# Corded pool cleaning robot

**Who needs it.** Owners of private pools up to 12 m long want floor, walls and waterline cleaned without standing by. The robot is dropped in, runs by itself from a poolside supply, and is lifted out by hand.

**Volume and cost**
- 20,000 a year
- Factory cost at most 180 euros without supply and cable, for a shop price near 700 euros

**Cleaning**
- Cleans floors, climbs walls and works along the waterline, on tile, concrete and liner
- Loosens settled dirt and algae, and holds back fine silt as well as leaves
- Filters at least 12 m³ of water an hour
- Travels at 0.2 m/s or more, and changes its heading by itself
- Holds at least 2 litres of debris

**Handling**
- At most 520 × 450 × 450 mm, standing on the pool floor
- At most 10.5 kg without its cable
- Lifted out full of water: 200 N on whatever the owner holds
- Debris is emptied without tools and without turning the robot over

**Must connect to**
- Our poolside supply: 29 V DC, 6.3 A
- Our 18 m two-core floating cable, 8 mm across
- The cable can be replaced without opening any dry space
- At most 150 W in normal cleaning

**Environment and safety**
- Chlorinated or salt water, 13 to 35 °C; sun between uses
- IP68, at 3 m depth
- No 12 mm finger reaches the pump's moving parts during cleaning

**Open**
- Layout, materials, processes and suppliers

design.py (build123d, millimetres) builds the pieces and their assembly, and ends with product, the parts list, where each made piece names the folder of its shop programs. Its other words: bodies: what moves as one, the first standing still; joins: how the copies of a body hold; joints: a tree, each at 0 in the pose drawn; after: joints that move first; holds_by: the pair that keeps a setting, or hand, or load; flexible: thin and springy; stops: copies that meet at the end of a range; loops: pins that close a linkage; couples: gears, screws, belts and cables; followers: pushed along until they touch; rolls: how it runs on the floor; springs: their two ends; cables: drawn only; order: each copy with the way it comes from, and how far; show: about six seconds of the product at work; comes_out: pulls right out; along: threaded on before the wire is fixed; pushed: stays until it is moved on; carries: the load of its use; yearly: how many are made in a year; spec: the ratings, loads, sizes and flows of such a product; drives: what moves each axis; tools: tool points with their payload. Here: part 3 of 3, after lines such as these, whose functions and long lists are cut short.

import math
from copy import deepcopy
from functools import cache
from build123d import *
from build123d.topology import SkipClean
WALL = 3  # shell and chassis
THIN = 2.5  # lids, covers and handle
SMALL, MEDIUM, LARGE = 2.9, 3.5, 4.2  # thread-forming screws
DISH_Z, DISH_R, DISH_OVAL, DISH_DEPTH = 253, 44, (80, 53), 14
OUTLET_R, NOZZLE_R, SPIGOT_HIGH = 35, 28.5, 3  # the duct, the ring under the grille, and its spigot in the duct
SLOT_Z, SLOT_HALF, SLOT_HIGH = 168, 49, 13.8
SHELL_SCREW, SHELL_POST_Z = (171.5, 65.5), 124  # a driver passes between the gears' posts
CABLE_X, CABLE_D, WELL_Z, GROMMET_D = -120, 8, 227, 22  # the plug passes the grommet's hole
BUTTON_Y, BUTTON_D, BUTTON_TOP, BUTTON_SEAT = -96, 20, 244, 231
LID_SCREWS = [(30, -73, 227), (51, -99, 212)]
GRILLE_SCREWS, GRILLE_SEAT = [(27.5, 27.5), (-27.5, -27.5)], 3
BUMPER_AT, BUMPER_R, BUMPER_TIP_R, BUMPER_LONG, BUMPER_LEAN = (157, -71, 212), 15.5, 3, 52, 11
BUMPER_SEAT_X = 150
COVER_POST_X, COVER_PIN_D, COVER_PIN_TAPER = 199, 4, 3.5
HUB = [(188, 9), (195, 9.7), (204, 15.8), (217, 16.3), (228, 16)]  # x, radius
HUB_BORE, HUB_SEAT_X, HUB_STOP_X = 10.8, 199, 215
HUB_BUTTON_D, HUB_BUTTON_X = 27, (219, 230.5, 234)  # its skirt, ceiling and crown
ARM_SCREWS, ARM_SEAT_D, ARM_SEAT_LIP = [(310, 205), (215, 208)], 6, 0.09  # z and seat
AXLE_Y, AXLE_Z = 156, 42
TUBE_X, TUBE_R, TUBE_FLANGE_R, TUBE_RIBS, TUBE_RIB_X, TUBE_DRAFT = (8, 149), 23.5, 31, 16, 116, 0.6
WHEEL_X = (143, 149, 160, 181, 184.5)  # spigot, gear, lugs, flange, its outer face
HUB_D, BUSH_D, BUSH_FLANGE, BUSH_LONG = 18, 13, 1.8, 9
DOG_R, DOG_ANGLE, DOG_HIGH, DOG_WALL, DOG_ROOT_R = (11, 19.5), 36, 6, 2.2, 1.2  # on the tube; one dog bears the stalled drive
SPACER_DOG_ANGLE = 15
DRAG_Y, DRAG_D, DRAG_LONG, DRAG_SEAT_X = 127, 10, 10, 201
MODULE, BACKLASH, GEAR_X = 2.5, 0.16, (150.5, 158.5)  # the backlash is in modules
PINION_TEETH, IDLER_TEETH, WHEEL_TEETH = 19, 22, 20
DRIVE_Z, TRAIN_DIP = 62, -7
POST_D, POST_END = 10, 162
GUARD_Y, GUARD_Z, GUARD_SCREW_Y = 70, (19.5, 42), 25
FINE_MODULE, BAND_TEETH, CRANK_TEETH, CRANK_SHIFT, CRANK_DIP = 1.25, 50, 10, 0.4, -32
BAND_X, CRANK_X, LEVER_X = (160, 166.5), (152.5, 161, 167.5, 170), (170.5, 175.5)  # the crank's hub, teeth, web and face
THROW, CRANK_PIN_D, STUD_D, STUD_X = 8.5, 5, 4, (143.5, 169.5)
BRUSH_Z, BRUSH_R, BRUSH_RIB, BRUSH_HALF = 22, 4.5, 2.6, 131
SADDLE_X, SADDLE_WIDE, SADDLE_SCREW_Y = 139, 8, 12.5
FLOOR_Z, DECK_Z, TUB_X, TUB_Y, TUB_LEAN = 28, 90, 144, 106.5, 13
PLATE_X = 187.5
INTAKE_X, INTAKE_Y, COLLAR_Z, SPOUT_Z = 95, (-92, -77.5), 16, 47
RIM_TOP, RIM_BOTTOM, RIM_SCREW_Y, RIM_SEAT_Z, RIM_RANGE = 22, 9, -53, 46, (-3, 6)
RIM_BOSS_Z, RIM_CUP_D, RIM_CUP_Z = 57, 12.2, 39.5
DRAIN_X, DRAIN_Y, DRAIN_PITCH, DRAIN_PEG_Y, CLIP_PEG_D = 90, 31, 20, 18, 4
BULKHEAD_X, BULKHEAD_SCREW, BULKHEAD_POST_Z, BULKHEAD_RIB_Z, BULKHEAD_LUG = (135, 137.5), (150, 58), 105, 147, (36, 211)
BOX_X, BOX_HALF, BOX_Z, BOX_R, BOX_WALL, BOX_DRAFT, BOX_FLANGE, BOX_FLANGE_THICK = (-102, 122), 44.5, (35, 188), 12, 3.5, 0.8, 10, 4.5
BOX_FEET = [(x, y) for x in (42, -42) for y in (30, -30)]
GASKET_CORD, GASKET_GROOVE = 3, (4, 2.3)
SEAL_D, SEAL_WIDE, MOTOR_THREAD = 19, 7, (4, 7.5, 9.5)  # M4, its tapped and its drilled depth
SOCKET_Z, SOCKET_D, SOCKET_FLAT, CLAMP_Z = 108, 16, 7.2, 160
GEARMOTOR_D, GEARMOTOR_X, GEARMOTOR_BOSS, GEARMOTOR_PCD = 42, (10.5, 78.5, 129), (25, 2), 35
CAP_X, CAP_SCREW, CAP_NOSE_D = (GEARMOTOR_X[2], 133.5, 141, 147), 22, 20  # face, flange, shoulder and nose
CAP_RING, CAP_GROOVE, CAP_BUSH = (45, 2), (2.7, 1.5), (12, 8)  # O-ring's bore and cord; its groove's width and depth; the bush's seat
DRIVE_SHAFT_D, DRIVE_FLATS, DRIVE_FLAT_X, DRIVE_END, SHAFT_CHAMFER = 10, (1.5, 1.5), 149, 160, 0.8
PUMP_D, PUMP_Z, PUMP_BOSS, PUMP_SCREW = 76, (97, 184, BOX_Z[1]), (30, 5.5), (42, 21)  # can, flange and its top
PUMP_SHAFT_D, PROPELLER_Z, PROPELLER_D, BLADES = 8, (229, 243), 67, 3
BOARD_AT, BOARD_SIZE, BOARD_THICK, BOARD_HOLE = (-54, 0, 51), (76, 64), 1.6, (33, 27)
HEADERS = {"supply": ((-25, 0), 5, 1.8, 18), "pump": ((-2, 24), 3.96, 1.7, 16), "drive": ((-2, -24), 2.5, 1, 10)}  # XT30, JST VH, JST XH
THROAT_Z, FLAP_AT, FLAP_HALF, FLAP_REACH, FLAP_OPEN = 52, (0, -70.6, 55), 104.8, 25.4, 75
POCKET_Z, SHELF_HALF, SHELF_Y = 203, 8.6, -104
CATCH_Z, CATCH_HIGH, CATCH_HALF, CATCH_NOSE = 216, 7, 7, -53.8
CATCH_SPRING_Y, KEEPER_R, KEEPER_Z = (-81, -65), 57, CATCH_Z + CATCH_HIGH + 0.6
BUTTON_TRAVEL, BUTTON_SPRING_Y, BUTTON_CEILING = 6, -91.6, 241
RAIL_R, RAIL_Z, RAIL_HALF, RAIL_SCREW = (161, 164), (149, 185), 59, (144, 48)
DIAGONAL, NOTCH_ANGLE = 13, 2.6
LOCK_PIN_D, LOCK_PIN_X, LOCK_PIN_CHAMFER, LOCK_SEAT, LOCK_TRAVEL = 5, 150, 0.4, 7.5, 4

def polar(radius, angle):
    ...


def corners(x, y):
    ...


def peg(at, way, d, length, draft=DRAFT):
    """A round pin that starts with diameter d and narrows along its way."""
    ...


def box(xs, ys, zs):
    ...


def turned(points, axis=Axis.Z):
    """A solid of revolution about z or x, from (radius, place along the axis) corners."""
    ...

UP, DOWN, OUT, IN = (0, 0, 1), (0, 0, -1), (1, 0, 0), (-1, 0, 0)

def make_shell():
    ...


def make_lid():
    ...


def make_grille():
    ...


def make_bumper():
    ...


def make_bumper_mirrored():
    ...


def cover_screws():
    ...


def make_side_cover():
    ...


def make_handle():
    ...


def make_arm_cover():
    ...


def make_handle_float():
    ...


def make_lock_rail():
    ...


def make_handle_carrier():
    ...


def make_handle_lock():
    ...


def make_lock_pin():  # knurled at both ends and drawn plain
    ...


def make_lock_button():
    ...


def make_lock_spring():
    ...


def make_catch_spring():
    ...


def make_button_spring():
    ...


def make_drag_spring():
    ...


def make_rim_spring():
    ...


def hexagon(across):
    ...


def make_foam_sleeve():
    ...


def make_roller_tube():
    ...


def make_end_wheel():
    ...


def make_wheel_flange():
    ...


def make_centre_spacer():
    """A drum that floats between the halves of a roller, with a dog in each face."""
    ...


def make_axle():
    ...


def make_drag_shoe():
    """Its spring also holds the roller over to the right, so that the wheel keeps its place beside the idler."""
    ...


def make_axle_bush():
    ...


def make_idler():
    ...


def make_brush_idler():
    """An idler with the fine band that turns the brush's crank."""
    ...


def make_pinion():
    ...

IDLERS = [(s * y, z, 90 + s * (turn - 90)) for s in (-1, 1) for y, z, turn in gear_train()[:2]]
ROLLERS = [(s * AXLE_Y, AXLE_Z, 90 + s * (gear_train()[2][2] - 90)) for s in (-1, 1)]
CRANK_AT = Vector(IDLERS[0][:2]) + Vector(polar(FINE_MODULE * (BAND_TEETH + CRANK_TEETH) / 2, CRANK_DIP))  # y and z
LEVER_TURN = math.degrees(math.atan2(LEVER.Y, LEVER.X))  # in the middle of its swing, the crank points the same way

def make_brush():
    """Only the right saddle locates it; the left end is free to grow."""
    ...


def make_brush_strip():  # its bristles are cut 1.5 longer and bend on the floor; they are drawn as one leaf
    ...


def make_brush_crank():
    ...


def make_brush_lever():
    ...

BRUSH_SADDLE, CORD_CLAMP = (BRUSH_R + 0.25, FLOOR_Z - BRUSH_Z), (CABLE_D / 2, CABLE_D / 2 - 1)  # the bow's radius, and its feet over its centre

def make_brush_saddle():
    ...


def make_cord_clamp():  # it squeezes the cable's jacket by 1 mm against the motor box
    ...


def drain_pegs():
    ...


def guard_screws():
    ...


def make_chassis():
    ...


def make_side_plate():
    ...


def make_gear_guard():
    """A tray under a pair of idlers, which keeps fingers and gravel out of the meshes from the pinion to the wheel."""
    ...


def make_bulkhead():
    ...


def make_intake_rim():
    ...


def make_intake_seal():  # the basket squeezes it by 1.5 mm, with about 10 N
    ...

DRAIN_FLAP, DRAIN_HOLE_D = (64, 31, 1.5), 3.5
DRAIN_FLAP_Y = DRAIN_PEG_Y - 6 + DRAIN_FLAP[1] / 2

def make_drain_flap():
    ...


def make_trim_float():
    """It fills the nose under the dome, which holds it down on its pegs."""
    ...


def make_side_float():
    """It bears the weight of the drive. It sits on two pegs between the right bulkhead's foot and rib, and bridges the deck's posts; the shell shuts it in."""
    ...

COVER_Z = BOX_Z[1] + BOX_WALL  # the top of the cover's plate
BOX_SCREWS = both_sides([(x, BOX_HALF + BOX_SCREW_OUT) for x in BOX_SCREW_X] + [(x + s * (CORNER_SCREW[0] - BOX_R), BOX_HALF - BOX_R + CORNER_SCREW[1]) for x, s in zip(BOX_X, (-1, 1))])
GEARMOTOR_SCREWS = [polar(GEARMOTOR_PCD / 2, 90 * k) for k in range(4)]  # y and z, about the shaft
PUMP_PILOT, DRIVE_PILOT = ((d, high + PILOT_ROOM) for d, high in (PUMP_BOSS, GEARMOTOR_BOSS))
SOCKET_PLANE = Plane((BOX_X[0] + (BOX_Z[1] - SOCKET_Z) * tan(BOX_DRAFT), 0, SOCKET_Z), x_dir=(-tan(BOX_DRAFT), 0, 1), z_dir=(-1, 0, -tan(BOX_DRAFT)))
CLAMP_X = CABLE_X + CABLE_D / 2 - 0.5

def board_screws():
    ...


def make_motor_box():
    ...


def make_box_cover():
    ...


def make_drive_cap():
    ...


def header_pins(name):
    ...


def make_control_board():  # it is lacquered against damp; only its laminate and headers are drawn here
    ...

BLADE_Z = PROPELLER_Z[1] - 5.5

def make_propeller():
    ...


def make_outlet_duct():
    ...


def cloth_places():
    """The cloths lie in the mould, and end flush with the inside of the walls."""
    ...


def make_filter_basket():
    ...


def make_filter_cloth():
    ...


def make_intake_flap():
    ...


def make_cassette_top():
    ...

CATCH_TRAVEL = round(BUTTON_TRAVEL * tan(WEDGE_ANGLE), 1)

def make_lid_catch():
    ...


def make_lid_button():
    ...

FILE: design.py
# ---- Bought parts

def make_pump_motor():
    (can, flange, top), (boss_d, boss) = PUMP_Z, PUMP_BOSS
    with BuildPart() as motor:
        with BuildSketch(Plane.XY.offset(can)):
            Circle(PUMP_D / 2)
        extrude(amount=flange - can)
        fillet(motor.edges().sort_by(Axis.Z)[0], 4)
        with BuildSketch(Plane.XY.offset(flange)):
            Circle(PUMP_D / 2 + 1)
            for s in (1, -1):
                SlotCenterToCenter(2 * math.hypot(*PUMP_SCREW), 11, rotation=s * math.degrees(math.atan2(*PUMP_SCREW[::-1])))
            with Locations(*corners(*PUMP_SCREW)):
                Circle(2.25, mode=Mode.SUBTRACT)
        extrude(amount=top - flange)
        add([peg((0, 0, top), UP, boss_d - 0.03, boss, 0), peg((0, 0, can), DOWN, 26, 2.5, 0)])
        add(peg((0, 0, can + 2), UP, PUMP_SHAFT_D + 0.1, top + boss - can, 0), mode=Mode.SUBTRACT)
    return motor.part


def shaft_blank(d, start, end, axis):
    """Its chamfer leads the seal's lip on; a sleeve covers the flats meanwhile."""
    return turned([(0, start), (d / 2, start), (d / 2, end - 2 * SHAFT_CHAMFER), (d / 2 - SHAFT_CHAMFER, end), (0, end)], axis)


def make_pump_shaft():
    top = PROPELLER_Z[1]
    with BuildPart() as shaft:
        add(shaft_blank(PUMP_SHAFT_D, PUMP_Z[0] + 2.1, top - 0.1, Axis.Z))
        add([box((-5, 5), (PUMP_SHAFT_D / 2 - 1, 5), PROPELLER_Z), peg((0, 0, top), DOWN, 4, 11, 0)], mode=Mode.SUBTRACT)
    return shaft.part


def make_gearmotor():
    (back, joint, face), (boss_d, boss) = GEARMOTOR_X, GEARMOTOR_BOSS
    with BuildPart() as motor:
        add([peg((back, 0, 0), OUT, GEARMOTOR_D - 1, joint - back, 0), peg((joint, 0, 0), OUT, GEARMOTOR_D, face - joint, 0), peg((face, 0, 0), OUT, boss_d - 0.03, boss, 0)])
        fillet(motor.edges().sort_by(Axis.X)[0], 2)
        add([peg((joint + 10, 0, 0), OUT, DRIVE_SHAFT_D + 0.1, face - joint, 0), *(peg((face, *at), IN, *MOTOR_THREAD[:2], 0) for at in GEARMOTOR_SCREWS)], mode=Mode.SUBTRACT)
    return motor.part


def make_drive_shaft():
    r = DRIVE_SHAFT_D / 2
    with BuildPart() as shaft:
        add(shaft_blank(DRIVE_SHAFT_D, GEARMOTOR_X[1] + 10.1, DRIVE_END - 0.1, Axis.X))
        add([*(box((DRIVE_FLAT_X, DRIVE_END), (-r, r), (s * (r - deep), s * r)) for s, deep in zip((1, -1), DRIVE_FLATS)), peg((DRIVE_END, 0, 0), IN, 4, 11, 0)], mode=Mode.SUBTRACT)
    return shaft.part


def make_drive_bush():
    (d, long), r = CAP_BUSH, DRIVE_SHAFT_D / 2 + 0.04
    with BuildPart() as bush:
        add(turned([(r, 1), (9, 1), (9, 0), (d / 2 + 0.02, 0), (d / 2 + 0.02, 0.8 - long), (d / 2 - 0.4, -long), (r + 0.3, -long), (r, 0.3 - long)]))
    return bush.part


def make_gasket():
    groove = RectangleRounded(BOX_X[1] - BOX_X[0], 2 * BOX_HALF, BOX_R).wire()
    with BuildPart() as ring:
        with BuildSketch(Plane(groove @ 0, z_dir=groove % 0)):
            Circle(GASKET_CORD / 2)
        sweep(path=groove)
    return ring.part


def make_cap_ring():
    bore, cord = CAP_RING
    with BuildPart() as ring:
        Torus((bore + cord) / 2, cord / 2)
    return ring.part


def lip_seal(shaft):
    r, lip = SEAL_D / 2 + 0.1, shaft / 2 - 0.1
    with BuildPart() as seal:
        add(turned([(lip + 0.6, 0), (r, 0), (r, SEAL_WIDE), (r - 1.5, SEAL_WIDE), (r - 1.5, 2), (lip + 1.8, 2), (lip + 1.8, SEAL_WIDE - 1), (lip + 0.6, SEAL_WIDE - 1), (lip, SEAL_WIDE - 2), (lip + 0.6, 2.5), (lip, 1)]))
    return seal.part


def make_pump_seal():
    return lip_seal(PUMP_SHAFT_D)


def make_drive_seal():
    return lip_seal(DRIVE_SHAFT_D)


SOCKET_BACK, SOCKET_PINS, PLUG_ELBOW = 20, (2.5, -2.5), (19, 34)  # the elbow's reach from the wall, and its length


def make_supply_socket():
    with BuildPart() as socket:
        add(turned([(0, -SOCKET_BACK), (6, -SOCKET_BACK), (6, -14), (SOCKET_D / 2, -14), (SOCKET_D / 2, 0), (11, 0), (11, 3), (8, 3), (8, 12), (6, 12), (6, 3), (0, 3)]))
        add(box((SOCKET_FLAT, SOCKET_D), (-8, 8), (-14, 0)), mode=Mode.SUBTRACT)
        add([peg((0, y, 3), UP, 1.6, 7, 0) for y in SOCKET_PINS] + [box((5, 6.5), (-1, 1), (3, 11))])
    return socket.part


def make_supply_plug():
    out, long = PLUG_ELBOW
    with BuildPart() as plug:
        add([peg((0, 0, 3), UP, 20, 11.5, 0), peg((0, 0, 3), UP, 13, out - 3, 0), Solid.make_sphere(6.8, Plane.XY.offset(out))])
        add(turned([(0, 0), (5.4, 0), (5.4, 14), (CABLE_D / 2 + 0.6, long), (0, long)], Axis.X).translate((0, 0, out)))
        add([turned([(5.95, 3), (8.05, 3), (8.05, 12.2), (5.95, 12.2)]), box((4.8, 6.5), (-1.2, 1.2), (3, 12.2)), *(peg((0, y, 3), UP, 1.56, 8, 0) for y in SOCKET_PINS)], mode=Mode.SUBTRACT)
    return plug.part


GROMMET_HIGH = 15


def make_grommet():
    r, bore = GROMMET_D / 2, CABLE_D / 2
    with BuildPart() as grommet:
        add(turned([(bore, GROMMET_HIGH), (bore + 1.5, GROMMET_HIGH), (bore + 3, 2), (r + 2, 2), (r + 2, 0), (r, 0), (r, -WALL), (r + 0.8, -WALL), (r - 0.8, -WALL - 2.5), (bore, -WALL - 2.5)]))
    return grommet.part


def make_socket_nut():
    with BuildPart() as nut:
        extrude(hexagon(24), 8)
        add(peg((0, 0, 0), UP, SOCKET_D, 8, 0), mode=Mode.SUBTRACT)
    return nut.part


def make_rim_nut():
    with BuildPart() as nut:
        extrude(hexagon(7), 3.2)
        add(turned([(0, 3.2), (3.3, 3.2), (2.8, 5), (0, 5)]))
        add(peg((0, 0, 0), UP, 4, 5, 0), mode=Mode.SUBTRACT)
    return nut.part

def make_push_on_clip():
    bite = CLIP_PEG_D / 2 - 0.1
    with BuildPart() as clip:
        add(turned([(bite, 0), (bite, -1.3), (3, -1.3), (5.75, -0.4), (5.75, 0)]))  # its teeth bite into the peg
    return clip.part


def header(name, body, pin):
    with BuildPart() as part:
        add(body)
        add([peg((x, 0, -3.4), UP, pin, HEADERS[name][3] - 2, 0) for x in header_pins(name)])
    return part.part


def plug(name, body, pin):
    with BuildPart() as part:
        add(body)
        add([peg((x, 0, 0), UP, pin - 0.04, HEADERS[name][3] - 5, 0) for x in header_pins(name)], mode=Mode.SUBTRACT)
    return part.part


def make_header():  # JST VH
    return header("pump", [box((-3.9, 3.9), (-3.7, 4.8), (0, 3.2)), box((-2.7, 2.7), (3.7, 4.8), (3.2, 9.4))], 1.2)


def make_plug():
    return plug("pump", box((-3.9, 3.9), (-3.6, 3.6), (3.2, HEADERS["pump"][3])), 1.2)


def make_drive_header():  # JST XH
    return header("drive", box((-3.7, 3.7), (-2.4, 3.4), (0, 7)) - box((-2.9, 2.9), (-1.6, 2.6), (1.8, 7)), 0.7)


def make_drive_plug():
    return plug("drive", box((-2.8, 2.8), (-1.5, 2.5), (1.8, HEADERS["drive"][3])), 0.7)


def make_inlet_header():  # XT30
    return header("supply", box((-5.1, 5.1), (-2.6, 2.6), (0, 10.7)) - box((-4.4, 4.4), (-1.9, 1.9), (4, 10.7)), 1.6)


def make_inlet_plug():
    return plug("supply", [box((-4.3, 4.3), (-1.8, 1.8), (4, 10.8)), box((-5.1, 5.1), (-2.6, 2.6), (10.8, HEADERS["supply"][3]))], 1.6)


def make_insert():
    with BuildPart() as insert:
        add(turned([(2, 0), (2.5, 0), (2.5, -8), (2, -8)]))
    return insert.part


def grooved_pin(d, length):  # its grooves bite into the plastic; it is drawn plain
    with BuildPart() as pin:
        add(peg((0, 0, 0), UP, d, length, 0))
        chamfer(pin.edges().filter_by(GeomType.CIRCLE), d / 10)
    return pin.part


def make_flap_pin():
    return grooved_pin(3, 12)


def make_crank_stud():
    return grooved_pin(STUD_D, STUD_X[1] - STUD_X[0])


def pan_screw(d, length, head, high, point):
    with BuildPart() as screw:
        tip = 0.1 * d if point > 1 else d / 2 - point
        add(turned([(0, -length), (tip, -length), (d / 2, point - length), (d / 2, 0), (head / 2, 0), (head / 2, 0.55 * high), (0.33 * head, high), (0, high)]))
        with BuildSketch(Plane.XY.offset(high)):
            Rectangle(0.5 * head, 0.2 * d)
            Rectangle(0.2 * d, 0.5 * head)
        extrude(amount=-0.5 * high, mode=Mode.SUBTRACT)
    return screw.part


def tapping(d, length):
    return pan_screw(d, length, round(1.9 * d, 1), 0.83 * d, 0.8 * d)


def make_shaft_screw():
    return pan_screw(4, 10, 8, 3.1, 0.48)


def make_motor_screw():
    return pan_screw(4, 10, 8, 3.1, 0.48)


def make_rim_screw():
    with BuildPart() as screw:
        add(turned([(0, -50), (1.55, -50), (2, -49.52), (2, 0), (3.5, 0), (3.5, 3.6), (3.15, 4), (0, 4)]))
        extrude(Plane.XY.offset(4) * hexagon(3), 2.2, dir=DOWN, mode=Mode.SUBTRACT)
    return screw.part


# ---- Assembly

def at(x=0, y=0, z=0, way=UP):
    """A place whose z points along way."""
    return Plane((x, y, z), z_dir=way).location


SIDES = (Location(), Rot(0, 0, 180))  # right or front, then left or rear
PIVOT = Pos(0, 0, SLOT_Z)
ROLLER_PLACES = [Pos(0, y, z) * Rot(turn, 0, 0) for y, z, turn in ROLLERS]
DOG_STEP = (DOG_ANGLE + SPACER_DOG_ANGLE) / 2  # the dogs meet as they do going forward
ROLLER_ENDS = [place * end for place in ROLLER_PLACES for end in (SIDES[0], Rot(2 * DOG_STEP, 0, 0) * SIDES[1])]
BUSH_PLACES = [place * Pos(TUBE_X[0], 0, 0) for place in ROLLER_ENDS] + [place * Pos(PLATE_X - BUSH_FLANGE, 0, 0) * SIDES[1] for place in ROLLER_PLACES]
IDLER_PLACES = [Pos(0, y, z) * Rot(turn, 0, 0) for y, z, turn in IDLERS]
BOARD_TOP = BOARD_AT[2] + BOARD_THICK
HEADER_PLACES = {name: Pos(BOARD_AT[0] + x, y, BOARD_TOP) for name, ((x, y), *_) in HEADERS.items()}
CLIP_PLACES = [side * Pos(*place, FLOOR_Z - DRAIN_FLAP[2]) for side in SIDES for place in drain_pegs()] + [at(LEVER_X[1], 0, BRUSH_Z, IN)]
MOTOR_SCREWS = {
    "gearmotor": [at(CAP_X[1], y, DRIVE_Z + z, OUT) for y, z in GEARMOTOR_SCREWS],
    "pump": [at(*place, PUMP_Z[1], DOWN) for place in corners(*PUMP_SCREW)]}
LARGE_SCREWS = {
    "box": [at(*place, FLOOR_Z, DOWN) for place in BOX_FEET],
    "shell": [at(*place, SHELL_POST_Z - WALL, DOWN) for place in corners(*SHELL_SCREW)],
    "plate": [side * at(POST_END + WALL, y, z, OUT) for side in SIDES for y, z, _ in IDLERS]}
MEDIUM_SCREWS = {
    "box cover": [at(*place, COVER_Z) for place in BOX_SCREWS],
    "cap": [at(CAP_X[1], y, DRIVE_Z + z, OUT) for y, z in corners(CAP_SCREW, CAP_SCREW)],
    "clamp": [at(CLAMP_X - THIN, s * SADDLE_SCREW_Y, CLAMP_Z, IN) for s in (1, -1)],
    "saddle": [at(*place, FLOOR_Z - THIN, DOWN) for place in corners(SADDLE_X, SADDLE_SCREW_Y)],
    "guard": [at(*place, FLOOR_Z - THIN, DOWN) for place in guard_screws()],
    "bulkhead": [at(*place, BULKHEAD_POST_Z + THIN) for place in corners(*BULKHEAD_SCREW)],
    "rail": [at(*place, RAIL_Z[1], DOWN) for place in corners(*RAIL_SCREW)],
    "lid": [side * at(s * x, y, z - THIN, DOWN) for side in SIDES for x, y, z in LID_SCREWS for s in (1, -1)]}
SMALL_SCREWS = {
    "board": [at(*place, BOARD_TOP) for place in board_screws()],
    "bumper": [side * at(BUMPER_SEAT_X, s * BUMPER_AT[1], BUMPER_AT[2], IN) for side in SIDES for s in (1, -1)],
    "arm": [side * at(x, 0, z, IN) for side in SIDES for z, x in ARM_SCREWS],
    "cover": [side * at(COVER_POST_X + THIN, y, z, OUT) for side in SIDES for y, z in cover_screws()]}

if __name__ == "__main__":
    sleeve, tube, wheel, flange, spacer, axle, bush = make_foam_sleeve(), make_roller_tube(), make_end_wheel(), make_wheel_flange(), make_centre_spacer(), make_axle(), make_axle_bush()
    idler, plate, cover, brush_saddle, rim, drain, trim = make_idler(), make_side_plate(), make_side_cover(), make_brush_saddle(), make_intake_rim(), make_drain_flap(), make_trim_float()
    lid, top, basket, cloth, flap, catch, button = make_lid(), make_cassette_top(), make_filter_basket(), make_filter_cloth(), make_intake_flap(), make_lid_catch(), make_lid_button()
    rail, carrier, lock, lock_pin, lock_button, arm_cover, plug_float = make_lock_rail(), make_handle_carrier(), make_handle_lock(), make_lock_pin(), make_lock_button(), make_arm_cover(), make_handle_float()
    bumper, mirrored, insert, flap_pin, shoe, intake_seal = make_bumper(), make_bumper_mirrored(), make_insert(), make_flap_pin(), make_drag_shoe(), make_intake_seal()
    rim_nut, clip, bulkhead, guard = make_rim_nut(), make_push_on_clip(), make_bulkhead(), make_gear_guard()
    lock_spring, catch_spring, rim_spring, button_spring, drag_spring = make_lock_spring(), make_catch_spring(), make_rim_spring(), make_button_spring(), make_drag_spring()
    large, medium, small, grille_screw = tapping(LARGE, 16), tapping(MEDIUM, 13), tapping(SMALL, 13), tapping(SMALL, 16)
    shaft_screw, motor_screw, rim_screw = make_shaft_screw(), make_motor_screw(), make_rim_screw()
    assembly = Compound(children=[
        Location() * make_chassis(),  # Chassis-1
        Location() * make_shell(),  # Shell-1
        Pos(0, 0, DISH_Z) * make_grille(),  # Grille-1
        Location() * make_outlet_duct(),  # Outlet duct-1
        *[side * bumper for side in SIDES],  # Bumper
        *[side * mirrored for side in SIDES],  # Bumper mirrored
        *[side * plate for side in SIDES],  # Side plate
        *[side * cover for side in SIDES],  # Side cover
        *[place * bush for place in BUSH_PLACES],  # Axle bush
        *[place * axle for place in ROLLER_PLACES],  # Axle
        *[place * Rot(DOG_STEP, 0, 0) * spacer for place in ROLLER_PLACES],  # Centre spacer
        *[place * tube for place in ROLLER_ENDS],  # Roller tube
        *[place * sleeve for place in ROLLER_ENDS],  # Foam sleeve
        *[place * wheel for place in ROLLER_ENDS],  # End wheel
        *[place * flange for place in ROLLER_ENDS],  # Wheel flange
        *[Pos(-WHEEL_X[-1], s * DRAG_Y, AXLE_Z) * SIDES[1] * shoe for s in (-1, 1)],  # Drag shoe
        *[at(-DRAG_SEAT_X, s * DRAG_Y, AXLE_Z, OUT) * drag_spring for s in (-1, 1)],  # Drag spring
        IDLER_PLACES[0] * make_brush_idler(),  # Brush idler-1
        *[place * idler for place in IDLER_PLACES[1:]],  # Idler
        Pos(0, 0, DRIVE_Z) * make_pinion(),  # Pinion-1
        Pos(0, 0, BRUSH_Z) * make_brush(),  # Brush-1
        Pos(0, 0, BRUSH_Z) * make_brush_strip(),  # Brush strip-1
        Pos(0, 0, BRUSH_Z) * make_brush_lever(),  # Brush lever-1
        Pos(0, CRANK_AT.X, CRANK_AT.Y) * Rot(LEVER_TURN, 0, 0) * make_brush_crank(),  # Brush crank-1
        at(STUD_X[0], CRANK_AT.X, CRANK_AT.Y, OUT) * make_crank_stud(),  # Crank stud-1
        *[side * Pos(SADDLE_X, 0, BRUSH_Z) * brush_saddle for side in SIDES],  # Brush saddle
        *[side * rim for side in SIDES],  # Intake rim
        *[side * Pos(0, sum(INTAKE_Y) / 2, FLOOR_Z + WALL) * intake_seal for side in SIDES],  # Intake seal
        *[side * Pos(0, RIM_SCREW_Y, RIM_TOP) * rim_spring for side in SIDES],  # Rim spring
        *[side * at(0, RIM_SCREW_Y, RIM_SEAT_Z, DOWN) * insert for side in SIDES],  # Insert
        *[side * at(0, RIM_SCREW_Y, RIM_TOP - WALL, DOWN) * rim_screw for side in SIDES],  # Rim screw
        *[side * Pos(0, RIM_SCREW_Y, RIM_BOSS_Z - RIM_RANGE[0]) * rim_nut for side in SIDES],  # Rim nut
        *[side * Pos(DRAIN_X, DRAIN_FLAP_Y, FLOOR_Z - DRAIN_FLAP[2]) * drain for side in SIDES],  # Drain flap
        *[place * clip for place in CLIP_PLACES],  # Push-on clip
        *[side * trim for side in SIDES],  # Trim float
        *[side * bulkhead for side in SIDES],  # Bulkhead
        Location() * make_side_float(),  # Side float-1
        *[Pos(0, s * GUARD_Y, 0) * guard for s in (-1, 1)],  # Gear guard
        Location() * make_motor_box(),  # Motor box-1
        Location() * make_box_cover(),  # Box cover-1
        Pos(sum(BOX_X) / 2, 0, BOX_Z[1] - GASKET_GROOVE[1] / 2) * make_gasket(),  # Gasket-1
        Pos(0, 0, DRIVE_Z) * make_drive_cap(),  # Drive cap-1
        at(CAP_X[0] + CAP_GROOVE[1] / 2, 0, DRIVE_Z, OUT) * make_cap_ring(),  # Cap ring-1
        at(CAP_X[3], 0, DRIVE_Z, OUT) * make_drive_bush(),  # Drive bush-1
        Pos(0, 0, DRIVE_Z) * make_gearmotor(),  # Gearmotor-1
        Pos(0, 0, DRIVE_Z) * make_drive_shaft(),  # Drive shaft-1
        at(CAP_X[0] + DRIVE_PILOT[1], 0, DRIVE_Z, OUT) * make_drive_seal(),  # Drive seal-1
        Location() * make_pump_motor(),  # Pump motor-1
        Location() * make_pump_shaft(),  # Pump shaft-1
        Pos(0, 0, BOX_Z[1] + PUMP_PILOT[1]) * make_pump_seal(),  # Pump seal-1
        Location() * make_propeller(),  # Propeller-1
        Pos(BOARD_AT) * make_control_board(),  # Control board-1
        HEADER_PLACES["pump"] * make_header(),  # Header-1
        HEADER_PLACES["pump"] * make_plug(),  # Plug-1
        HEADER_PLACES["drive"] * make_drive_header(),  # Drive header-1
        HEADER_PLACES["drive"] * make_drive_plug(),  # Drive plug-1
        HEADER_PLACES["supply"] * make_inlet_header(),  # Inlet header-1
        HEADER_PLACES["supply"] * make_inlet_plug(),  # Inlet plug-1
        SOCKET_PLANE.location * make_supply_socket(),  # Supply socket-1
        SOCKET_PLANE.offset(-BOX_WALL - 8).location * make_socket_nut(),  # Socket nut-1
        SOCKET_PLANE.location * make_supply_plug(),  # Supply plug-1
        Pos(CLAMP_X - CORD_CLAMP[1], 0, CLAMP_Z) * Rot(0, 90, 0) * make_cord_clamp(),  # Cord clamp-1
        Pos(CABLE_X, 0, WELL_Z) * make_grommet(),  # Grommet-1
        *[side * lid for side in SIDES],  # Lid
        *[side * top for side in SIDES],  # Cassette top
        *[side * basket for side in SIDES],  # Filter basket
        *[side * place * cloth for side in SIDES for place in cloth_places()],  # Filter cloth
        *[side * Pos(FLAP_AT) * flap for side in SIDES],  # Intake flap
        *[side * at(s * (FLAP_HALF - 8), *FLAP_AT[1:], (s, 0, 0)) * flap_pin for side in SIDES for s in (1, -1)],  # Flap pin
        *[side * catch for side in SIDES],  # Lid catch
        *[side * at(0, CATCH_SPRING_Y[0], CATCH_Z + CATCH_HIGH / 2, (0, 1, 0)) * catch_spring for side in SIDES],  # Catch spring
        *[side * Pos(0, BUTTON_Y, 0) * button for side in SIDES],  # Lid button
        *[side * Pos(0, BUTTON_SPRING_Y, CATCH_Z + CATCH_HIGH) * button_spring for side in SIDES],  # Button spring
        Location() * make_handle(),  # Handle-1
        *[side * arm_cover for side in SIDES],  # Arm cover
        *[side * plug_float for side in SIDES],  # Handle float
        *[side * rail for side in SIDES],  # Lock rail
        *[side * PIVOT * carrier for side in SIDES],  # Handle carrier
        *[side * PIVOT * lock for side in SIDES],  # Handle lock
        *[side * Pos(LOCK_PIN_X, 0, SLOT_Z) * lock_pin for side in SIDES],  # Lock pin
        *[side * at(HUB_SEAT_X, 0, SLOT_Z, OUT) * lock_spring for side in SIDES],  # Lock spring
        *[side * PIVOT * lock_button for side in SIDES],  # Lock button
        *[place * large for places in LARGE_SCREWS.values() for place in places],  # Large screw
        *[place * medium for places in MEDIUM_SCREWS.values() for place in places],  # Medium screw
        *[place * small for places in SMALL_SCREWS.values() for place in places],  # Small screw
        *[place * motor_screw for places in MOTOR_SCREWS.values() for place in places],  # Motor screw
        *[at(*place, DISH_Z + GRILLE_SEAT) * grille_screw for place in GRILLE_SCREWS],  # Grille screw
        at(DRIVE_END + THIN, 0, DRIVE_Z, OUT) * shaft_screw,  # Shaft screw-1
        at(0, 0, PROPELLER_Z[1] + THIN) * shaft_screw,  # Shaft screw-2
    ])


def named(piece, *numbers):
    return [f"{piece}-{number}" for number in numbers]


def numbered(piece, groups):
    """The copies' names for each use of one screw."""
    counts = [len(places) for places in groups.values()]
    return {use: named(piece, *range(sum(counts[:k]) + 1, sum(counts[:k + 1]) + 1)) for k, use in enumerate(groups)}


def made(name, material, finish):
    return name, {"folder": name.lower().replace(" ", "_"), "material": material, "finish": finish}


def put(copies, way=None, travel=30, **more):
    step = {"put": [copies] if isinstance(copies, str) else copies, **more}
    return {**step, "from": list(way), "travel": travel} if way else step


def across(n, way):
    """A way or a point of the right or front side (1), as it lies on side n."""
    return [way[0] * (3 - 2 * n), way[1] * (3 - 2 * n), way[2]]


def pair(n):
    return 2 * n - 1, 2 * n


def half_of(copies, n):
    return copies[(n - 1) * len(copies) // 2:n * len(copies) // 2]


SCREWS = numbered("Motor screw", MOTOR_SCREWS) | numbered("Large screw", LARGE_SCREWS) | numbered("Medium screw", MEDIUM_SCREWS) | numbered("Small screw", SMALL_SCREWS)
ENDS, HANDS = ((1, "front"), (2, "rear")), ((1, "right"), (2, "left"))
IDLER_COPIES = {"front inner idler": "Brush idler-1", "front outer idler": "Idler-1", "rear inner idler": "Idler-2", "rear outer idler": "Idler-3"}
TEAL, PALE, GREY, DARK, WHITE, BLACK = "#007c8f plastic", "#e6d9da plastic", "#a9a9a9 plastic", "#3a3a3c plastic", "white plastic", "black plastic"
STEEL = "stainless steel"
PUMP = "DC pump motor 29 V 100 W 2800 rpm with thermal cut-out, 76 mm can, aluminium flange with 30 mm pilot, 8 mm stainless shaft in two 608 bearings"
GEARMOTOR = "DC gear motor 29 V 25 W with thermal cut-out, 60:1, 55 rpm 3 N m, 42 mm, 25 mm pilot, 4 x M4 on 35, 10 mm stainless shaft with two flats"
HANDLE_SWING = 101
LID_LIFT = 190
LOOP_X, LOOP_R, LOOP_Z, LOOP_PITCH = -66, 22, 168, 24  # 330 mm of pump lead, so that the cover can lie beside the box while it is plugged in
PLUGS = {"Plug-1": "Header-1", "Drive plug-1": "Drive header-1", "Inlet plug-1": "Inlet header-1"}
CRANK_PIN = CRANK_AT + Vector(polar(THROW, LEVER_TURN))
HALF_ROLLER = ("Roller tube", "Axle bush", "Foam sleeve", "End wheel", "Wheel flange")
ROLLER_WAY = Vector(0, AXLE_Y - IDLERS[3][0], AXLE_Z - IDLERS[3][1]).normalized()


def roller_steps(n):
    """The right half is held in mesh while the axle is pushed through the right plate; the rest is threaded on from the left."""
    right, left = pair(n)
    steps = [{"group": f"half {k}", "steps": [
        put(f"Roller tube-{k}"), put(f"Axle bush-{k}", inward, 15), put(f"Foam sleeve-{k}", inward, 140), put(f"End wheel-{k}", outward, 15), put(f"Wheel flange-{k}", outward, 15),
        *([put(f"Axle bush-{4 + n}", OUT, 15)] if k == right else [])]} for k, inward, outward in ((right, IN, OUT), (left, OUT, IN))]
    return steps + [put(f"@half {right}", [0, (2 * n - 3) * ROLLER_WAY.Y, ROLLER_WAY.Z], 80), put(f"Axle-{n}", OUT, 410), put(f"Centre spacer-{n}", IN, 215), put(f"@half {left}", IN, 205)]


def cassette_steps(n):
    return [{"group": f"basket {n}", "steps": [
                put(named("Filter cloth", *pair(n))), put(f"Filter basket-{n}", DOWN, 140),  # it is moulded onto them
                put(f"Intake flap-{n}", path=[[0, 0, 3], across(n, (0, -3, 0)), [0, 0, 120]]),
                *(put(f"Flap pin-{k}", across(n, way), 15) for k, way in zip(pair(n), (OUT, IN)))]},
            put(f"Cassette top-{n}"), put(f"Lid catch-{n}", UP), put([f"Catch spring-{n}", f"Button spring-{n}"], UP), put(f"Lid button-{n}", UP), put(f"Lid-{n}", UP, 70),
            put(half_of(SCREWS["lid"], n), DOWN, 60), put(f"@basket {n}", DOWN, 40)]


def lock_steps(n):
    inside, outside = across(n, IN), across(n, OUT)
    return [put(f"Handle carrier-{n}", inside, 60),
            {"group": f"lock {n}", "steps": [put(f"Handle lock-{n}"), put(f"Lock pin-{n}", outside, 15)]},
            put(f"@lock {n}", inside, 95), put(f"Lock spring-{n}", outside, 40), put(f"Lock button-{n}", outside, 20)]


def plug_top(name, k):
    (x, y), *_, high = HEADERS[name]
    return ["frame", [BOARD_AT[0] + x + header_pins(name)[k], y, BOARD_TOP + high], list(DOWN)]


def service_loop(k):
    z = LOOP_Z + 3 * k
    start = ["frame", [-math.sqrt((PUMP_D / 2) ** 2 - LOOP_R ** 2), LOOP_R, z - LOOP_PITCH / 8], IN]
    turns = [["frame", [LOOP_X + polar(LOOP_R, 90 * q)[0], polar(LOOP_R, 90 * q)[1], z - LOOP_PITCH * q / 4], [*polar(1, 90 * q + 90), -0.17]] for q in range(1, 8)]
    return [start, *turns, ["frame", [LOOP_X + LOOP_R - 2 - 3 * k, 4, SOCKET_Z - 2], [0, 0.7, -1]]]


LEADS = list(enumerate(("red rubber", "black rubber")))
SOCKET_WAY = list(SOCKET_PLANE.z_dir)

product = {
    "name": "Corded pool cleaning robot",
    "yearly": 20000,
    "pieces": dict([
        made("Shell", "ASA", TEAL), made("Lid", "ASA", TEAL), made("Handle", "ASA", TEAL),
        made("Grille", "ASA", PALE), made("Bumper", "ASA", PALE), made("Bumper mirrored", "ASA", PALE), made("Side cover", "ASA", PALE), made("Arm cover", "ASA", PALE),
        made("Chassis", "PP-GF30", GREY), made("Side plate", "PP-GF30", GREY), made("Bulkhead", "PP-GF30", DARK),
        made("Outlet duct", "ABS", DARK), made("Intake rim", "ABS", GREY), made("Roller tube", "ABS", GREY),
        made("Foam sleeve", "foam", "#c2c2c2 foam"),  # open-cell PVA, which soaks full
        made("End wheel", "acetal (POM)", GREY), made("Wheel flange", "acetal (POM)", GREY), made("Centre spacer", "acetal (POM)", GREY),
        made("Axle", "stainless steel 316", STEEL), made("Axle bush", "PA6", GREY), made("Drag shoe", "PA6", GREY), made("Gear guard", "PP", GREY),
        made("Idler", "acetal (POM)", GREY), made("Brush idler", "acetal (POM)", GREY), made("Pinion", "PA6-GF30", WHITE),
        made("Brush", "PP-GF30", GREY), made("Brush crank", "PA6-GF30", WHITE), made("Brush lever", "acetal (POM)", GREY), made("Brush saddle", "acetal (POM)", GREY),
        *(made(f"{name} spring", "stainless steel 304", STEEL) for name in ("Rim", "Catch", "Button", "Lock", "Drag")),
        made("Drain flap", "rubber EPDM", "black rubber"), made("Intake seal", "foam", "black foam"),
        made("Trim float", "foam", "white foam"), made("Side float", "foam", "white foam"), made("Handle float", "foam", "white foam"),  # the floats are closed-cell EPP
        made("Motor box", "PBT-GF30", BLACK), made("Cord clamp", "PBT-GF30", BLACK), made("Box cover", "aluminium A380", "black paint"), made("Drive cap", "aluminium A380", "black paint"),
        made("Propeller", "PP-GF30", BLACK), made("Control board", "FR4", "green"),
        made("Cassette top", "PP", DARK), made("Filter basket", "PP-GF30", WHITE), made("Filter cloth", "fabric", "white fabric"),  # polyester microfibre
        made("Intake flap", "acetal (POM)", GREY),  # the flap must sink to shut
        made("Lid catch", "PBT-GF30", DARK), made("Lid button", "acetal (POM)", PALE),
        made("Lock rail", "PBT-GF30", BLACK), made("Handle carrier", "acetal (POM)", DARK), made("Handle lock", "acetal (POM)", DARK),
        made("Lock pin", "stainless steel 316", STEEL), made("Lock button", "acetal (POM)", PALE)]) | {
        "Pump motor": {"bought": PUMP, "finish": "black paint", "material": "steel", "grams": 2050},
        "Pump shaft": {"bought": PUMP, "finish": STEEL, "material": "stainless steel 316", "grams": 60,
                       "threads": [{"male": False, "d": 4, "pitch": 0.7, "from": [0, 0, PROPELLER_Z[1]], "to": [0, 0, PROPELLER_Z[1] - 11]}]},
        "Gearmotor": {"bought": GEARMOTOR, "finish": "zinc steel", "material": "steel", "grams": 850,
                      "threads": [{"male": False, "d": 4, "pitch": 0.7, "from": [CAP_X[0], y, z], "to": [CAP_X[0] - MOTOR_THREAD[1], y, z]} for y, z in GEARMOTOR_SCREWS]},
        "Drive shaft": {"bought": GEARMOTOR, "finish": STEEL, "material": "stainless steel 316", "grams": 60,
                        "threads": [{"male": False, "d": 4, "pitch": 0.7, "from": [DRIVE_END, 0, 0], "to": [DRIVE_END - 11, 0, 0]}]},
        "Pump seal": {"bought": "twin-lip shaft seal 8 x 19 x 7, NBR, stainless spring", "finish": "black rubber", "material": "rubber NBR", "grams": 3},
        "Drive seal": {"bought": "twin-lip shaft seal 10 x 19 x 7, NBR, stainless spring", "finish": "black rubber", "material": "rubber NBR", "grams": 3},
        "Drive bush": {"bought": "flanged plain bush 10 x 12 x 9, polymer for use under water", "finish": BLACK, "material": "PPS-GF40", "grams": 1},
        "Gasket": {"bought": "O-ring 190 x 3, NBR 70, as it lies in its groove", "finish": "black rubber", "material": "rubber NBR", "grams": 5},
        "Cap ring": {"bought": "ORING 45x2", "finish": "black rubber", "material": "rubber NBR"},
        "Supply plug": {"bought": "overmoulded right-angle plug of the floating cable, IP68, 2 poles, keyed, 10 A, locking", "finish": BLACK, "material": "PVC", "grams": 18},
        "Grommet": {"bought": "split grommet with bend guard, for an 8 mm cable in a 22 mm hole", "finish": "black rubber", "material": "rubber EPDM", "grams": 5},
        "Supply socket": {"bought": "panel socket M16, IP68, 2 potted poles, keyed, 10 A, for the floating cable", "finish": BLACK, "material": "PA6", "grams": 14,  # its flange seals on the wall
                          "threads": [{"male": True, "d": SOCKET_D, "pitch": 1.5, "from": [0, 0, 0], "to": [0, 0, -14]}]},
        "Socket nut": {"bought": "ISO4035 M16x1.5", "finish": STEEL},
        "Header": {"bought": "JST VH header B2P-VH, 2 poles, 10 A", "finish": WHITE, "material": "PA6", "grams": 1},
        "Plug": {"bought": "JST VH plug VHR-2N with crimp contacts, 10 A", "finish": WHITE, "material": "PA6", "grams": 1},
        "Drive header": {"bought": "JST XH header B2B-XH-A, 2 poles, 3 A", "finish": WHITE, "material": "PA6", "grams": 0.3},
        "Drive plug": {"bought": "JST XH plug XHP-2 with crimp contacts, 3 A", "finish": WHITE, "material": "PA6", "grams": 0.3},
        "Inlet header": {"bought": "board connector XT30UPB-M, 2 gold-plated contacts, 15 A", "finish": "yellow plastic", "material": "PA6", "grams": 1},
        "Inlet plug": {"bought": "wire connector XT30U-F, 2 gold-plated contacts with solder cups, 15 A", "finish": "yellow plastic", "material": "PA6", "grams": 1},
        "Brush strip": {"bought": "strip brush, 0.15 mm nylon bristles in a stainless back 3.2 x 4, 22 high, 262 long", "finish": DARK, "material": "PA6", "grams": 16, "flexible": True},
        "Crank stud": {"bought": "half-length grooved pin ISO 8745, 4 x 26, stainless A4", "finish": STEEL, "material": "stainless steel 316", "grams": 2.6},
        "Push-on clip": {"bought": "push-on retaining clip for a 4 mm peg, 11.5 x 1.3, stainless", "finish": STEEL, "material": "stainless steel 304", "grams": 0.3},
        "Insert": {"bought": "INSERT M4x8"},
        "Flap pin": {"bought": "half-length grooved pin ISO 8745, 3 x 12, stainless A4", "finish": STEEL, "material": "stainless steel 316", "grams": 0.7},
        "Rim screw": {"bought": "ISO4762 M4x50", "finish": STEEL},
        "Rim nut": {"bought": "ISO10511 M4", "finish": STEEL},
        "Shaft screw": {"bought": "ISO7045 M4x10", "finish": STEEL},  # with a nylon locking patch
        "Large screw": {"bought": "TAPPING 4.2x16", "finish": STEEL},
        "Medium screw": {"bought": "TAPPING 3.5x13", "finish": STEEL},
        "Motor screw": {"bought": "self-sealing pan head screw M4 x 10 with O-ring, stainless A4", "finish": STEEL, "material": "stainless steel 316", "grams": 2,
                        "threads": [{"male": True, "d": 4, "pitch": 0.7, "from": [0, 0, 0], "to": [0, 0, -10]}]},
        "Small screw": {"bought": "TAPPING 2.9x13", "finish": STEEL},
        "Grille screw": {"bought": "TAPPING 2.9x16", "finish": STEEL}},
    "bodies": {
        "frame": ["Chassis-1"],
        "drive": ["Drive shaft-1", "Pinion-1", "Shaft screw-1"],
        "propeller": ["Pump shaft-1", "Propeller-1", "Shaft screw-2"],
        "brush": ["Brush-1", "Brush strip-1", "Brush lever-1", "Push-on clip-7"],
        "crank": ["Brush crank-1"],
        "handle": ["Handle-1", *named("Arm cover", 1, 2), *named("Handle float", 1, 2), *SCREWS["arm"]],
        **{name: [copy] for name, copy in IDLER_COPIES.items()},
        **{name: copies for n, end in ENDS for name, copies in {
            f"{end} roller": [f"Axle bush-{4 + n}", *(f"{piece}-{2 * n - 1}" for piece in HALF_ROLLER)],
            f"{end} dog": [f"Centre spacer-{n}"],
            f"{end} left half": [f"{piece}-{2 * n}" for piece in HALF_ROLLER],
            f"{end} cassette": [f"Lid-{n}", f"Cassette top-{n}", f"Filter basket-{n}", f"Catch spring-{n}", f"Button spring-{n}", *named("Filter cloth", *pair(n)), *half_of(SCREWS["lid"], n)],
            f"{end} button": [f"Lid button-{n}"],
            f"{end} catch": [f"Lid catch-{n}"],
            f"{end} flap": [f"Intake flap-{n}", *named("Flap pin", *pair(n))],
            f"{end} rim": [f"Intake rim-{n}"],
            f"{end} rim screw": [f"Rim screw-{n}", f"Rim nut-{n}"]}.items()},
        **{name: copies for n, hand in HANDS for name, copies in {
            f"{hand} carrier": [f"Handle carrier-{n}"],
            f"{hand} lock": [f"Handle lock-{n}", f"Lock pin-{n}", f"Lock button-{n}", f"Lock spring-{n}"]}.items()}},
    "joins": [
        ["Pump seal-1", "Box cover-1", "press"], ["Drive seal-1", "Drive cap-1", "press"], ["Drive bush-1", "Drive cap-1", "press"],
        ["Brush strip-1", "Brush-1", "press"], ["Crank stud-1", "Chassis-1", "press"], ["Side float-1", "Bulkhead-1", "press"], ["Grommet-1", "Shell-1", "snap"],
        ["Supply plug-1", "Supply socket-1", "press"],  # its ring nut locks it and squeezes its seal
        *([f"Push-on clip-{k}", "Chassis-1", "press"] for k in range(1, 7)), ["Push-on clip-7", "Brush-1", "press"],
        *([copy, "Control board-1", "solder"] for copy in PLUGS.values()),
        *([*copies, "press"] for copies in PLUGS.items()),
        *([f"Insert-{n}", "Chassis-1", "press"] for n in (1, 2)),  # knurled, and melted in with heat
        *(join for n in (1, 2) for join in (
            [f"Trim float-{n}", "Chassis-1", "press"], [f"Handle float-{n}", "Handle-1", "press"],
            [f"Intake seal-{n}", "Chassis-1", "press"], [f"Axle bush-{4 + n}", f"Wheel flange-{2 * n - 1}", "snap"],
            [f"Filter basket-{n}", f"Cassette top-{n}", "snap"], [f"Lock pin-{n}", f"Handle lock-{n}", "press"], [f"Lock pin-{n}", f"Lock button-{n}", "press"])),
        *(join for n in (1, 2) for k in pair(n) for join in (
            [f"Axle bush-{k}", f"Roller tube-{k}", "snap"], [f"Foam sleeve-{k}", f"Roller tube-{k}", "press"],
            [f"End wheel-{k}", f"Roller tube-{k}", "press"], [f"Wheel flange-{k}", f"End wheel-{k}", "press"],
            [f"Filter basket-{n}", f"Filter cloth-{k}", "overmould"], [f"Flap pin-{k}", f"Intake flap-{n}", "press"]))],
    "joints": [
        {"name": "drive", "type": "hinge", "on": "frame", "moves": "drive", "at": [GEAR_X[0], 0, DRIVE_Z], "axis": OUT},
        {"name": "propeller", "type": "hinge", "on": "frame", "moves": "propeller", "at": [0, 0, BLADE_Z], "axis": UP},  # turning this way, it drives the water up and draws its screw tight
        {"name": "brush", "type": "hinge", "on": "frame", "moves": "brush", "at": [0, 0, BRUSH_Z], "axis": OUT},
        {"name": "crank", "type": "hinge", "on": "frame", "moves": "crank", "at": [CRANK_X[1], CRANK_AT.X, CRANK_AT.Y], "axis": OUT},
        *({"name": name, "type": "hinge", "on": "frame", "moves": name, "at": [GEAR_X[0], y, z], "axis": OUT} for name, (y, z, _) in zip(IDLER_COPIES, IDLERS)),
        *(joint for (n, end), (y, z, _) in zip(ENDS, ROLLERS) for joint in (
            {"name": f"{end} roller", "type": "hinge", "on": "frame", "moves": f"{end} roller", "at": [sum(TUBE_X) / 2, y, z], "axis": OUT},
            {"name": f"{end} dog", "type": "hinge", "on": "frame", "moves": f"{end} dog", "at": [0, y, z], "axis": OUT},
            {"name": f"{end} left half", "type": "hinge", "on": "frame", "moves": f"{end} left half", "at": [-sum(TUBE_X) / 2, y, z], "axis": OUT})),

        *(joint for n, end in ENDS for joint in (
            {"name": f"{end} cassette", "type": "slide", "on": "frame", "moves": f"{end} cassette", "at": across(n, (0, BUTTON_Y, POCKET_Z)), "axis": UP, "range": [0, LID_LIFT], "comes_out": True,
             "after": {f"{end} button": BUTTON_TRAVEL}, "holds_by": "hand"},  # shut, its catch holds it under the duct's lip
            {"name": f"{end} button", "type": "slide", "on": f"{end} cassette", "moves": f"{end} button", "at": across(n, (0, BUTTON_Y, BUTTON_SEAT)), "axis": DOWN, "range": [0, BUTTON_TRAVEL]},
            {"name": f"{end} catch", "type": "slide", "on": f"{end} cassette", "moves": f"{end} catch", "at": across(n, (0, CATCH_SPRING_Y[0], CATCH_Z + CATCH_HIGH / 2)), "axis": across(n, (0, -1, 0)), "range": [0, CATCH_TRAVEL]},
            {"name": f"{end} flap", "type": "hinge", "on": f"{end} cassette", "moves": f"{end} flap", "at": across(n, FLAP_AT), "axis": across(n, IN), "range": [0, FLAP_OPEN], "holds_by": "load"},
            {"name": f"{end} rim screw", "type": "screw", "on": "frame", "moves": f"{end} rim screw", "at": across(n, (0, RIM_SCREW_Y, RIM_SEAT_Z)), "axis": UP, "pitch": 0.7, "range": [round(360 * z / 0.7) for z in RIM_RANGE],
             "holds_by": [f"Rim screw-{n}", f"Intake rim-{n}"]},
            {"name": f"{end} rim", "type": "slide", "on": "frame", "moves": f"{end} rim", "at": across(n, (0, sum(INTAKE_Y) / 2, RIM_TOP)), "axis": UP, "range": list(RIM_RANGE)})),
        *(joint for n, hand in HANDS for joint in (
            {"name": f"{hand} carrier", "type": "hinge", "on": "frame", "moves": f"{hand} carrier", "at": [0, 0, SLOT_Z], "axis": UP, "range": [-DIAGONAL, DIAGONAL],
             "after": {"right lock": LOCK_TRAVEL, "left lock": LOCK_TRAVEL}, "holds_by": [f"Handle lock-{n}", f"Lock rail-{n}"]},
            {"name": f"{hand} lock", "type": "slide", "on": f"{hand} carrier", "moves": f"{hand} lock", "at": across(n, (HUB_SEAT_X, 0, SLOT_Z)), "axis": across(n, IN), "range": [0, LOCK_TRAVEL]})),
        {"name": "handle", "type": "hinge", "on": "right carrier", "moves": "handle", "at": [HUB[1][0], 0, SLOT_Z], "axis": OUT, "range": [-HANDLE_SWING, HANDLE_SWING], "holds_by": "load"}],  # it floats upright
    "stops": [
        *({"joint": "handle", "at": s * HANDLE_SWING, "between": ["Handle-1", "Shell-1"]} for s in (1, -1)),
        *({"joint": "right carrier", "at": s * DIAGONAL, "between": ["Handle carrier-1", "Lock rail-1"]} for s in (1, -1)),
        *(stop for n, hand in HANDS for stop in (
            {"joint": f"{hand} lock", "at": 0, "between": [f"Handle lock-{n}", f"Handle carrier-{n}"]},
            {"joint": f"{hand} lock", "at": LOCK_TRAVEL, "between": [f"Lock button-{n}", "Handle-1"]})),
        *(stop for n, end in ENDS for stop in (
            {"joint": f"{end} cassette", "at": 0, "between": [f"Lid-{n}", "Shell-1"]},
            {"joint": f"{end} button", "at": 0, "between": [f"Lid button-{n}", f"Lid-{n}"]},
            {"joint": f"{end} button", "at": BUTTON_TRAVEL, "between": [f"Lid button-{n}", f"Cassette top-{n}"]},
            {"joint": f"{end} rim screw", "at": round(360 * RIM_RANGE[0] / 0.7), "between": [f"Rim nut-{n}", "Chassis-1"]},
            {"joint": f"{end} rim", "at": RIM_RANGE[1], "between": [f"Intake rim-{n}", "Chassis-1"]},
            {"joint": f"{end} flap", "at": 0, "between": [f"Intake flap-{n}", f"Filter basket-{n}"]},
            {"joint": f"{end} flap", "at": FLAP_OPEN, "between": [f"Intake flap-{n}", f"Filter basket-{n}"]}))],
    "loops": [
        {"between": ["brush", "crank"], "type": "slot", "at": [sum(LEVER_X) / 2, CRANK_PIN.X, CRANK_PIN.Y], "axis": OUT, "along": [0, *polar(1, LEVER_TURN)]},
        {"between": ["handle", "left carrier"], "at": [-HUB[1][0], 0, SLOT_Z], "axis": OUT}],
    "couples": [
        *(couple for n, end in ENDS for inner, outer in [(f"{end} inner idler", f"{end} outer idler")] for couple in (
            {"follows": inner, "drive": "drive", "ratio": -PINION_TEETH / IDLER_TEETH, "between": [IDLER_COPIES[inner], "Pinion-1"]},
            {"follows": outer, "drive": inner, "ratio": -1, "between": [IDLER_COPIES[outer], IDLER_COPIES[inner]]},
            {"follows": f"{end} roller", "drive": outer, "ratio": -IDLER_TEETH / WHEEL_TEETH, "between": [f"End wheel-{2 * n - 1}", IDLER_COPIES[outer]]})),
        {"follows": "crank", "drive": "front inner idler", "ratio": -BAND_TEETH / CRANK_TEETH, "between": ["Brush crank-1", "Brush idler-1"]}],
    "followers": [follower for n, end in ENDS for follower in (
        {"joint": f"{end} dog", "between": [f"Centre spacer-{n}", f"Roller tube-{2 * n - 1}"], "pushed": True},
        {"joint": f"{end} left half", "between": [f"Roller tube-{2 * n}", f"Centre spacer-{n}"], "pushed": True},
        {"joint": f"{end} catch", "between": [f"Lid catch-{n}", f"Lid button-{n}"], "toward": -1},
        {"joint": f"{end} rim", "between": [f"Intake rim-{n}", f"Rim screw-{n}"], "toward": -1})],
    "springs": [
        *({"copy": f"Lock spring-{n}", "from": ["handle", across(n, (HUB_SEAT_X, 0, SLOT_Z))], "to": [f"{hand} lock", across(n, (HUB_BUTTON_X[1], 0, SLOT_Z))]} for n, hand in HANDS),
        *(spring for n, end in ENDS for spring in (
            {"copy": f"Catch spring-{n}", "from": [f"{end} cassette", across(n, (0, CATCH_SPRING_Y[0], CATCH_Z + CATCH_HIGH / 2))], "to": [f"{end} catch", across(n, (0, CATCH_SPRING_Y[1], CATCH_Z + CATCH_HIGH / 2))]},
            {"copy": f"Button spring-{n}", "from": [f"{end} cassette", across(n, (0, BUTTON_SPRING_Y, CATCH_Z + CATCH_HIGH))], "to": [f"{end} button", across(n, (0, BUTTON_SPRING_Y, BUTTON_CEILING))]},
            {"copy": f"Rim spring-{n}", "from": [f"{end} rim", across(n, (0, RIM_SCREW_Y, RIM_TOP))], "to": ["frame", across(n, (0, RIM_SCREW_Y, RIM_SEAT_Z))]}))],
    "rolls": {"along": [0, 1, 0], "wheels": [[f"{end} roller", f"Foam sleeve-{2 * n - 1}"] for n, end in ENDS], "driven_by": "front roller"},  # the left halves follow their dogs
    "drives": [
        {"joint": "drive", "by": ["Gearmotor-1", "Drive shaft-1"], "rated": 3, "peak": 4, "speed": 330},  # the peak is at the H-bridge's current limit
        {"joint": "propeller", "by": ["Pump motor-1", "Pump shaft-1"], "rated": 0.3, "peak": 0.42, "speed": 16800}],  # the peak is at the supply's 6.3 A
    "tools": [{"on": f"Filter basket-{n}", "at": across(n, (0, sum(INTAKE_Y) / 2, THROAT_Z)), "payload_kg": 0.5} for n in (1, 2)],
    # Rails: 29 V, 6.3 A from the poolside supply, whose power button cuts both drives: floating cable, Grommet, Cord clamp, Supply plug, Supply socket in the dry box, two leads of 1.5 mm2, J1, 7 A fuse.
    #        5 V, 30 mA from U1 and 3.3 V, 15 mA from U2, for the controller U3, the gyroscope U4 and the thermistor that watches the box's air, all on the board.
    # Pump motor, 4.3 A: MOSFET Q1 with its shunt and freewheel diode, J2, a red and a black lead of 1.25 mm2.
    # Gearmotor, 1.2 A and 1.6 A at its limit: H-bridge U5, J3, a red and a black lead of 0.34 mm2. There are no brakes, encoders or fans.
    "cables": [
        {"d": CABLE_D, "finish": "black rubber", "through": [
            ["frame", list(SOCKET_PLANE.from_local_coords((PLUG_ELBOW[1], 0, PLUG_ELBOW[0]))), UP], ["frame", [CABLE_X, 0, CLAMP_Z], UP], ["frame", [CABLE_X, 0, WELL_Z + GROMMET_HIGH], UP]]},
        *({"d": 2.6, "finish": colour, "through": [["frame", list(SOCKET_PLANE.from_local_coords((0, SOCKET_PINS[k], -SOCKET_BACK))), OUT],
                                                  ["frame", [-67 - 3 * k, -SOCKET_PINS[k], SOCKET_Z - 12], DOWN], plug_top("supply", k)]} for k, colour in LEADS),
        *({"d": 2.6, "finish": colour, "through": [*service_loop(k), plug_top("pump", k)]} for k, colour in LEADS),
        *({"d": 1.6, "finish": colour, "through": [["frame", [GEARMOTOR_X[0], -8, DRIVE_Z + 10 + 3 * k], IN], ["frame", [-43, -22, 78 + 3 * k], [-1, -0.2, 0]], plug_top("drive", k)]} for k, colour in LEADS)],
    "order": [
        put("Chassis-1"), put(named("Insert", 1, 2), DOWN), put("Crank stud-1", OUT), put(named("Drain flap", 1, 2), DOWN), put(named("Push-on clip", *range(1, 7)), DOWN),
        put(named("Trim float", 1, 2), UP), put(named("Intake seal", 1, 2), UP, 70),
        put(named("Rim spring", 1, 2), DOWN, 40), put(named("Intake rim", 1, 2), DOWN, 40), put(named("Rim screw", 1, 2), DOWN, 60), put(named("Rim nut", 1, 2), UP),
        {"group": "motor unit", "steps": [
            put("Motor box-1"), put("Supply socket-1", SOCKET_WAY, 25), put("Socket nut-1", path=[[-20 * v for v in SOCKET_WAY], [0, 0, 100]]),
            {"group": "board", "steps": [put("Control board-1"), put(list(PLUGS.values()), UP, 10)]},
            put("@board", path=[[0, 0, 4], [16, 0, 0], [0, 0, 145]]), put(SCREWS["board"], UP, 150),
            {"group": "gearmotor", "steps": [put("Drive cap-1"), put("Drive bush-1", OUT, 15), put("Drive seal-1", IN, 15), put(["Gearmotor-1", "Drive shaft-1"], IN, 35),
                                             put(SCREWS["gearmotor"], OUT), put("Cap ring-1", IN, 125)]},
            put("@gearmotor", OUT, 125), put(SCREWS["cap"], OUT), put(list(PLUGS), path=[[0, 0, 12], [12, 0, 0], [0, 0, 130]]), put("Gasket-1", UP, 10),
            # Both motors' faces get heat-conducting paste
            {"group": "pump", "steps": [put("Box cover-1"), put("Pump seal-1", DOWN, 20), put(["Pump motor-1", "Pump shaft-1"], DOWN, 60), put(SCREWS["pump"], DOWN, 110)]},
            put("@pump", UP, 100), put(SCREWS["box cover"], UP), put("Propeller-1", UP), put("Shaft screw-2", UP)]},
        put("@motor unit", path=[[-20, 0, 0], [0, 0, 90]]), put(SCREWS["box"], DOWN), put("Supply plug-1", SOCKET_WAY, 15), put("Cord clamp-1", IN, 15), put(SCREWS["clamp"], IN),
        put(named("Bulkhead", 1, 2), UP, 60), put(SCREWS["bulkhead"], UP), put("Side float-1", OUT, 55),
        {"group": "brush", "steps": [put("Brush-1"), put("Brush strip-1", DOWN, 10)]}, put("@brush", DOWN), put(named("Brush saddle", 1, 2), DOWN), put(SCREWS["saddle"], DOWN),
        put("Pinion-1", OUT), put("Shaft screw-1", OUT), put(named("Idler", 1, 3), OUT), put(["Brush idler-1", "Idler-2"], OUT), put("Brush crank-1", OUT), put("Brush lever-1", OUT), put("Push-on clip-7", OUT),
        put("Side plate-1", OUT, 50), put(half_of(SCREWS["plate"], 1), OUT, 50), *roller_steps(1), *roller_steps(2),
        {"group": "left plate", "steps": [put("Side plate-2"), put(named("Drag spring", 1, 2), OUT, 20), put(named("Drag shoe", 1, 2), OUT, 20)]},
        put("@left plate", IN, 50), put(half_of(SCREWS["plate"], 2), IN, 50),
        *(step for n in (1, 2) for step in (put(f"Side cover-{n}", across(n, OUT), 40), put(half_of(SCREWS["cover"], n), across(n, OUT)))),
        {"group": "top", "steps": [
            put("Shell-1"),
            *(step for n in (1, 2) for step in (put([f"Bumper-{n}", f"Bumper mirrored-{n}"], across(n, OUT)), put(half_of(SCREWS["bumper"], n), across(n, IN)))),
            put(named("Lock rail", 1, 2), DOWN, 120), put(SCREWS["rail"], DOWN, 120),
            *(step for n, end in ENDS for step in ({"group": f"{end} cassette", "steps": cassette_steps(n)}, put(f"@{end} cassette", UP, 235))),
            # In the factory the cassettes go in last, their catches riding over the duct's lip
            put("Outlet duct-1", DOWN, 230, aside={f"Lid catch-{n}": across(n, (0, -CATCH_TRAVEL, 0)) for n in (1, 2)}), put("Grille-1", UP), put(named("Grille screw", 1, 2), UP),
            {"group": "handle", "steps": [put("Handle-1"), *(step for n in (1, 2) for step in (
                put(f"Handle float-{n}", across(n, OUT), 220), put(f"Arm cover-{n}", across(n, OUT), 50), put(half_of(SCREWS["arm"], n), across(n, IN), 80)))]},
            put("@handle", UP, 130), *lock_steps(1), *lock_steps(2)]},
        put("@top", UP, 190), put(SCREWS["shell"], DOWN, 110), put(named("Gear guard", 1, 2), DOWN), put(SCREWS["guard"], DOWN), put("Grommet-1", UP, 40)],
    "show": [
        {"move": {"right lock": LOCK_TRAVEL, "left lock": LOCK_TRAVEL}, "seconds": 0.3},
        {"move": {"right carrier": 4 * NOTCH_ANGLE}, "seconds": 0.5},
        {"move": {"right lock": 0, "left lock": 0}, "seconds": 0.3},
        {"move": {"drive": -540, "propeller": 2160, "front flap": 60, "rear flap": 60, "handle": -25}, "seconds": 1.7, "steady": True},
        {"move": {"drive": 270, "propeller": 5400, "handle": 25}, "seconds": 2.5, "steady": True},
        {"move": {"front flap": 0, "rear flap": 0, "handle": -60, "front button": BUTTON_TRAVEL}, "seconds": 0.6},
        {"move": {"front cassette": 150}, "seconds": 0.9}],
    "carries": [{"on": ["Handle-1"], "newtons": 200}],  # lifted out of the pool, full of water
    "spec": {"grams": 11000 - 1500, "size": [468, 396, 394], "volts": 29, "watts": 150, "ip": 68,
             "flows": [{"of": "water", "bar": 0.08, "in": across(n, (INTAKE_X / 2, sum(INTAKE_Y) / 2, COLLAR_Z)), "out": [NOZZLE_R / 2, 0, DISH_Z], "open": {f"{end} flap": FLAP_OPEN}, "bore": 8} for n, end in ENDS]},
}
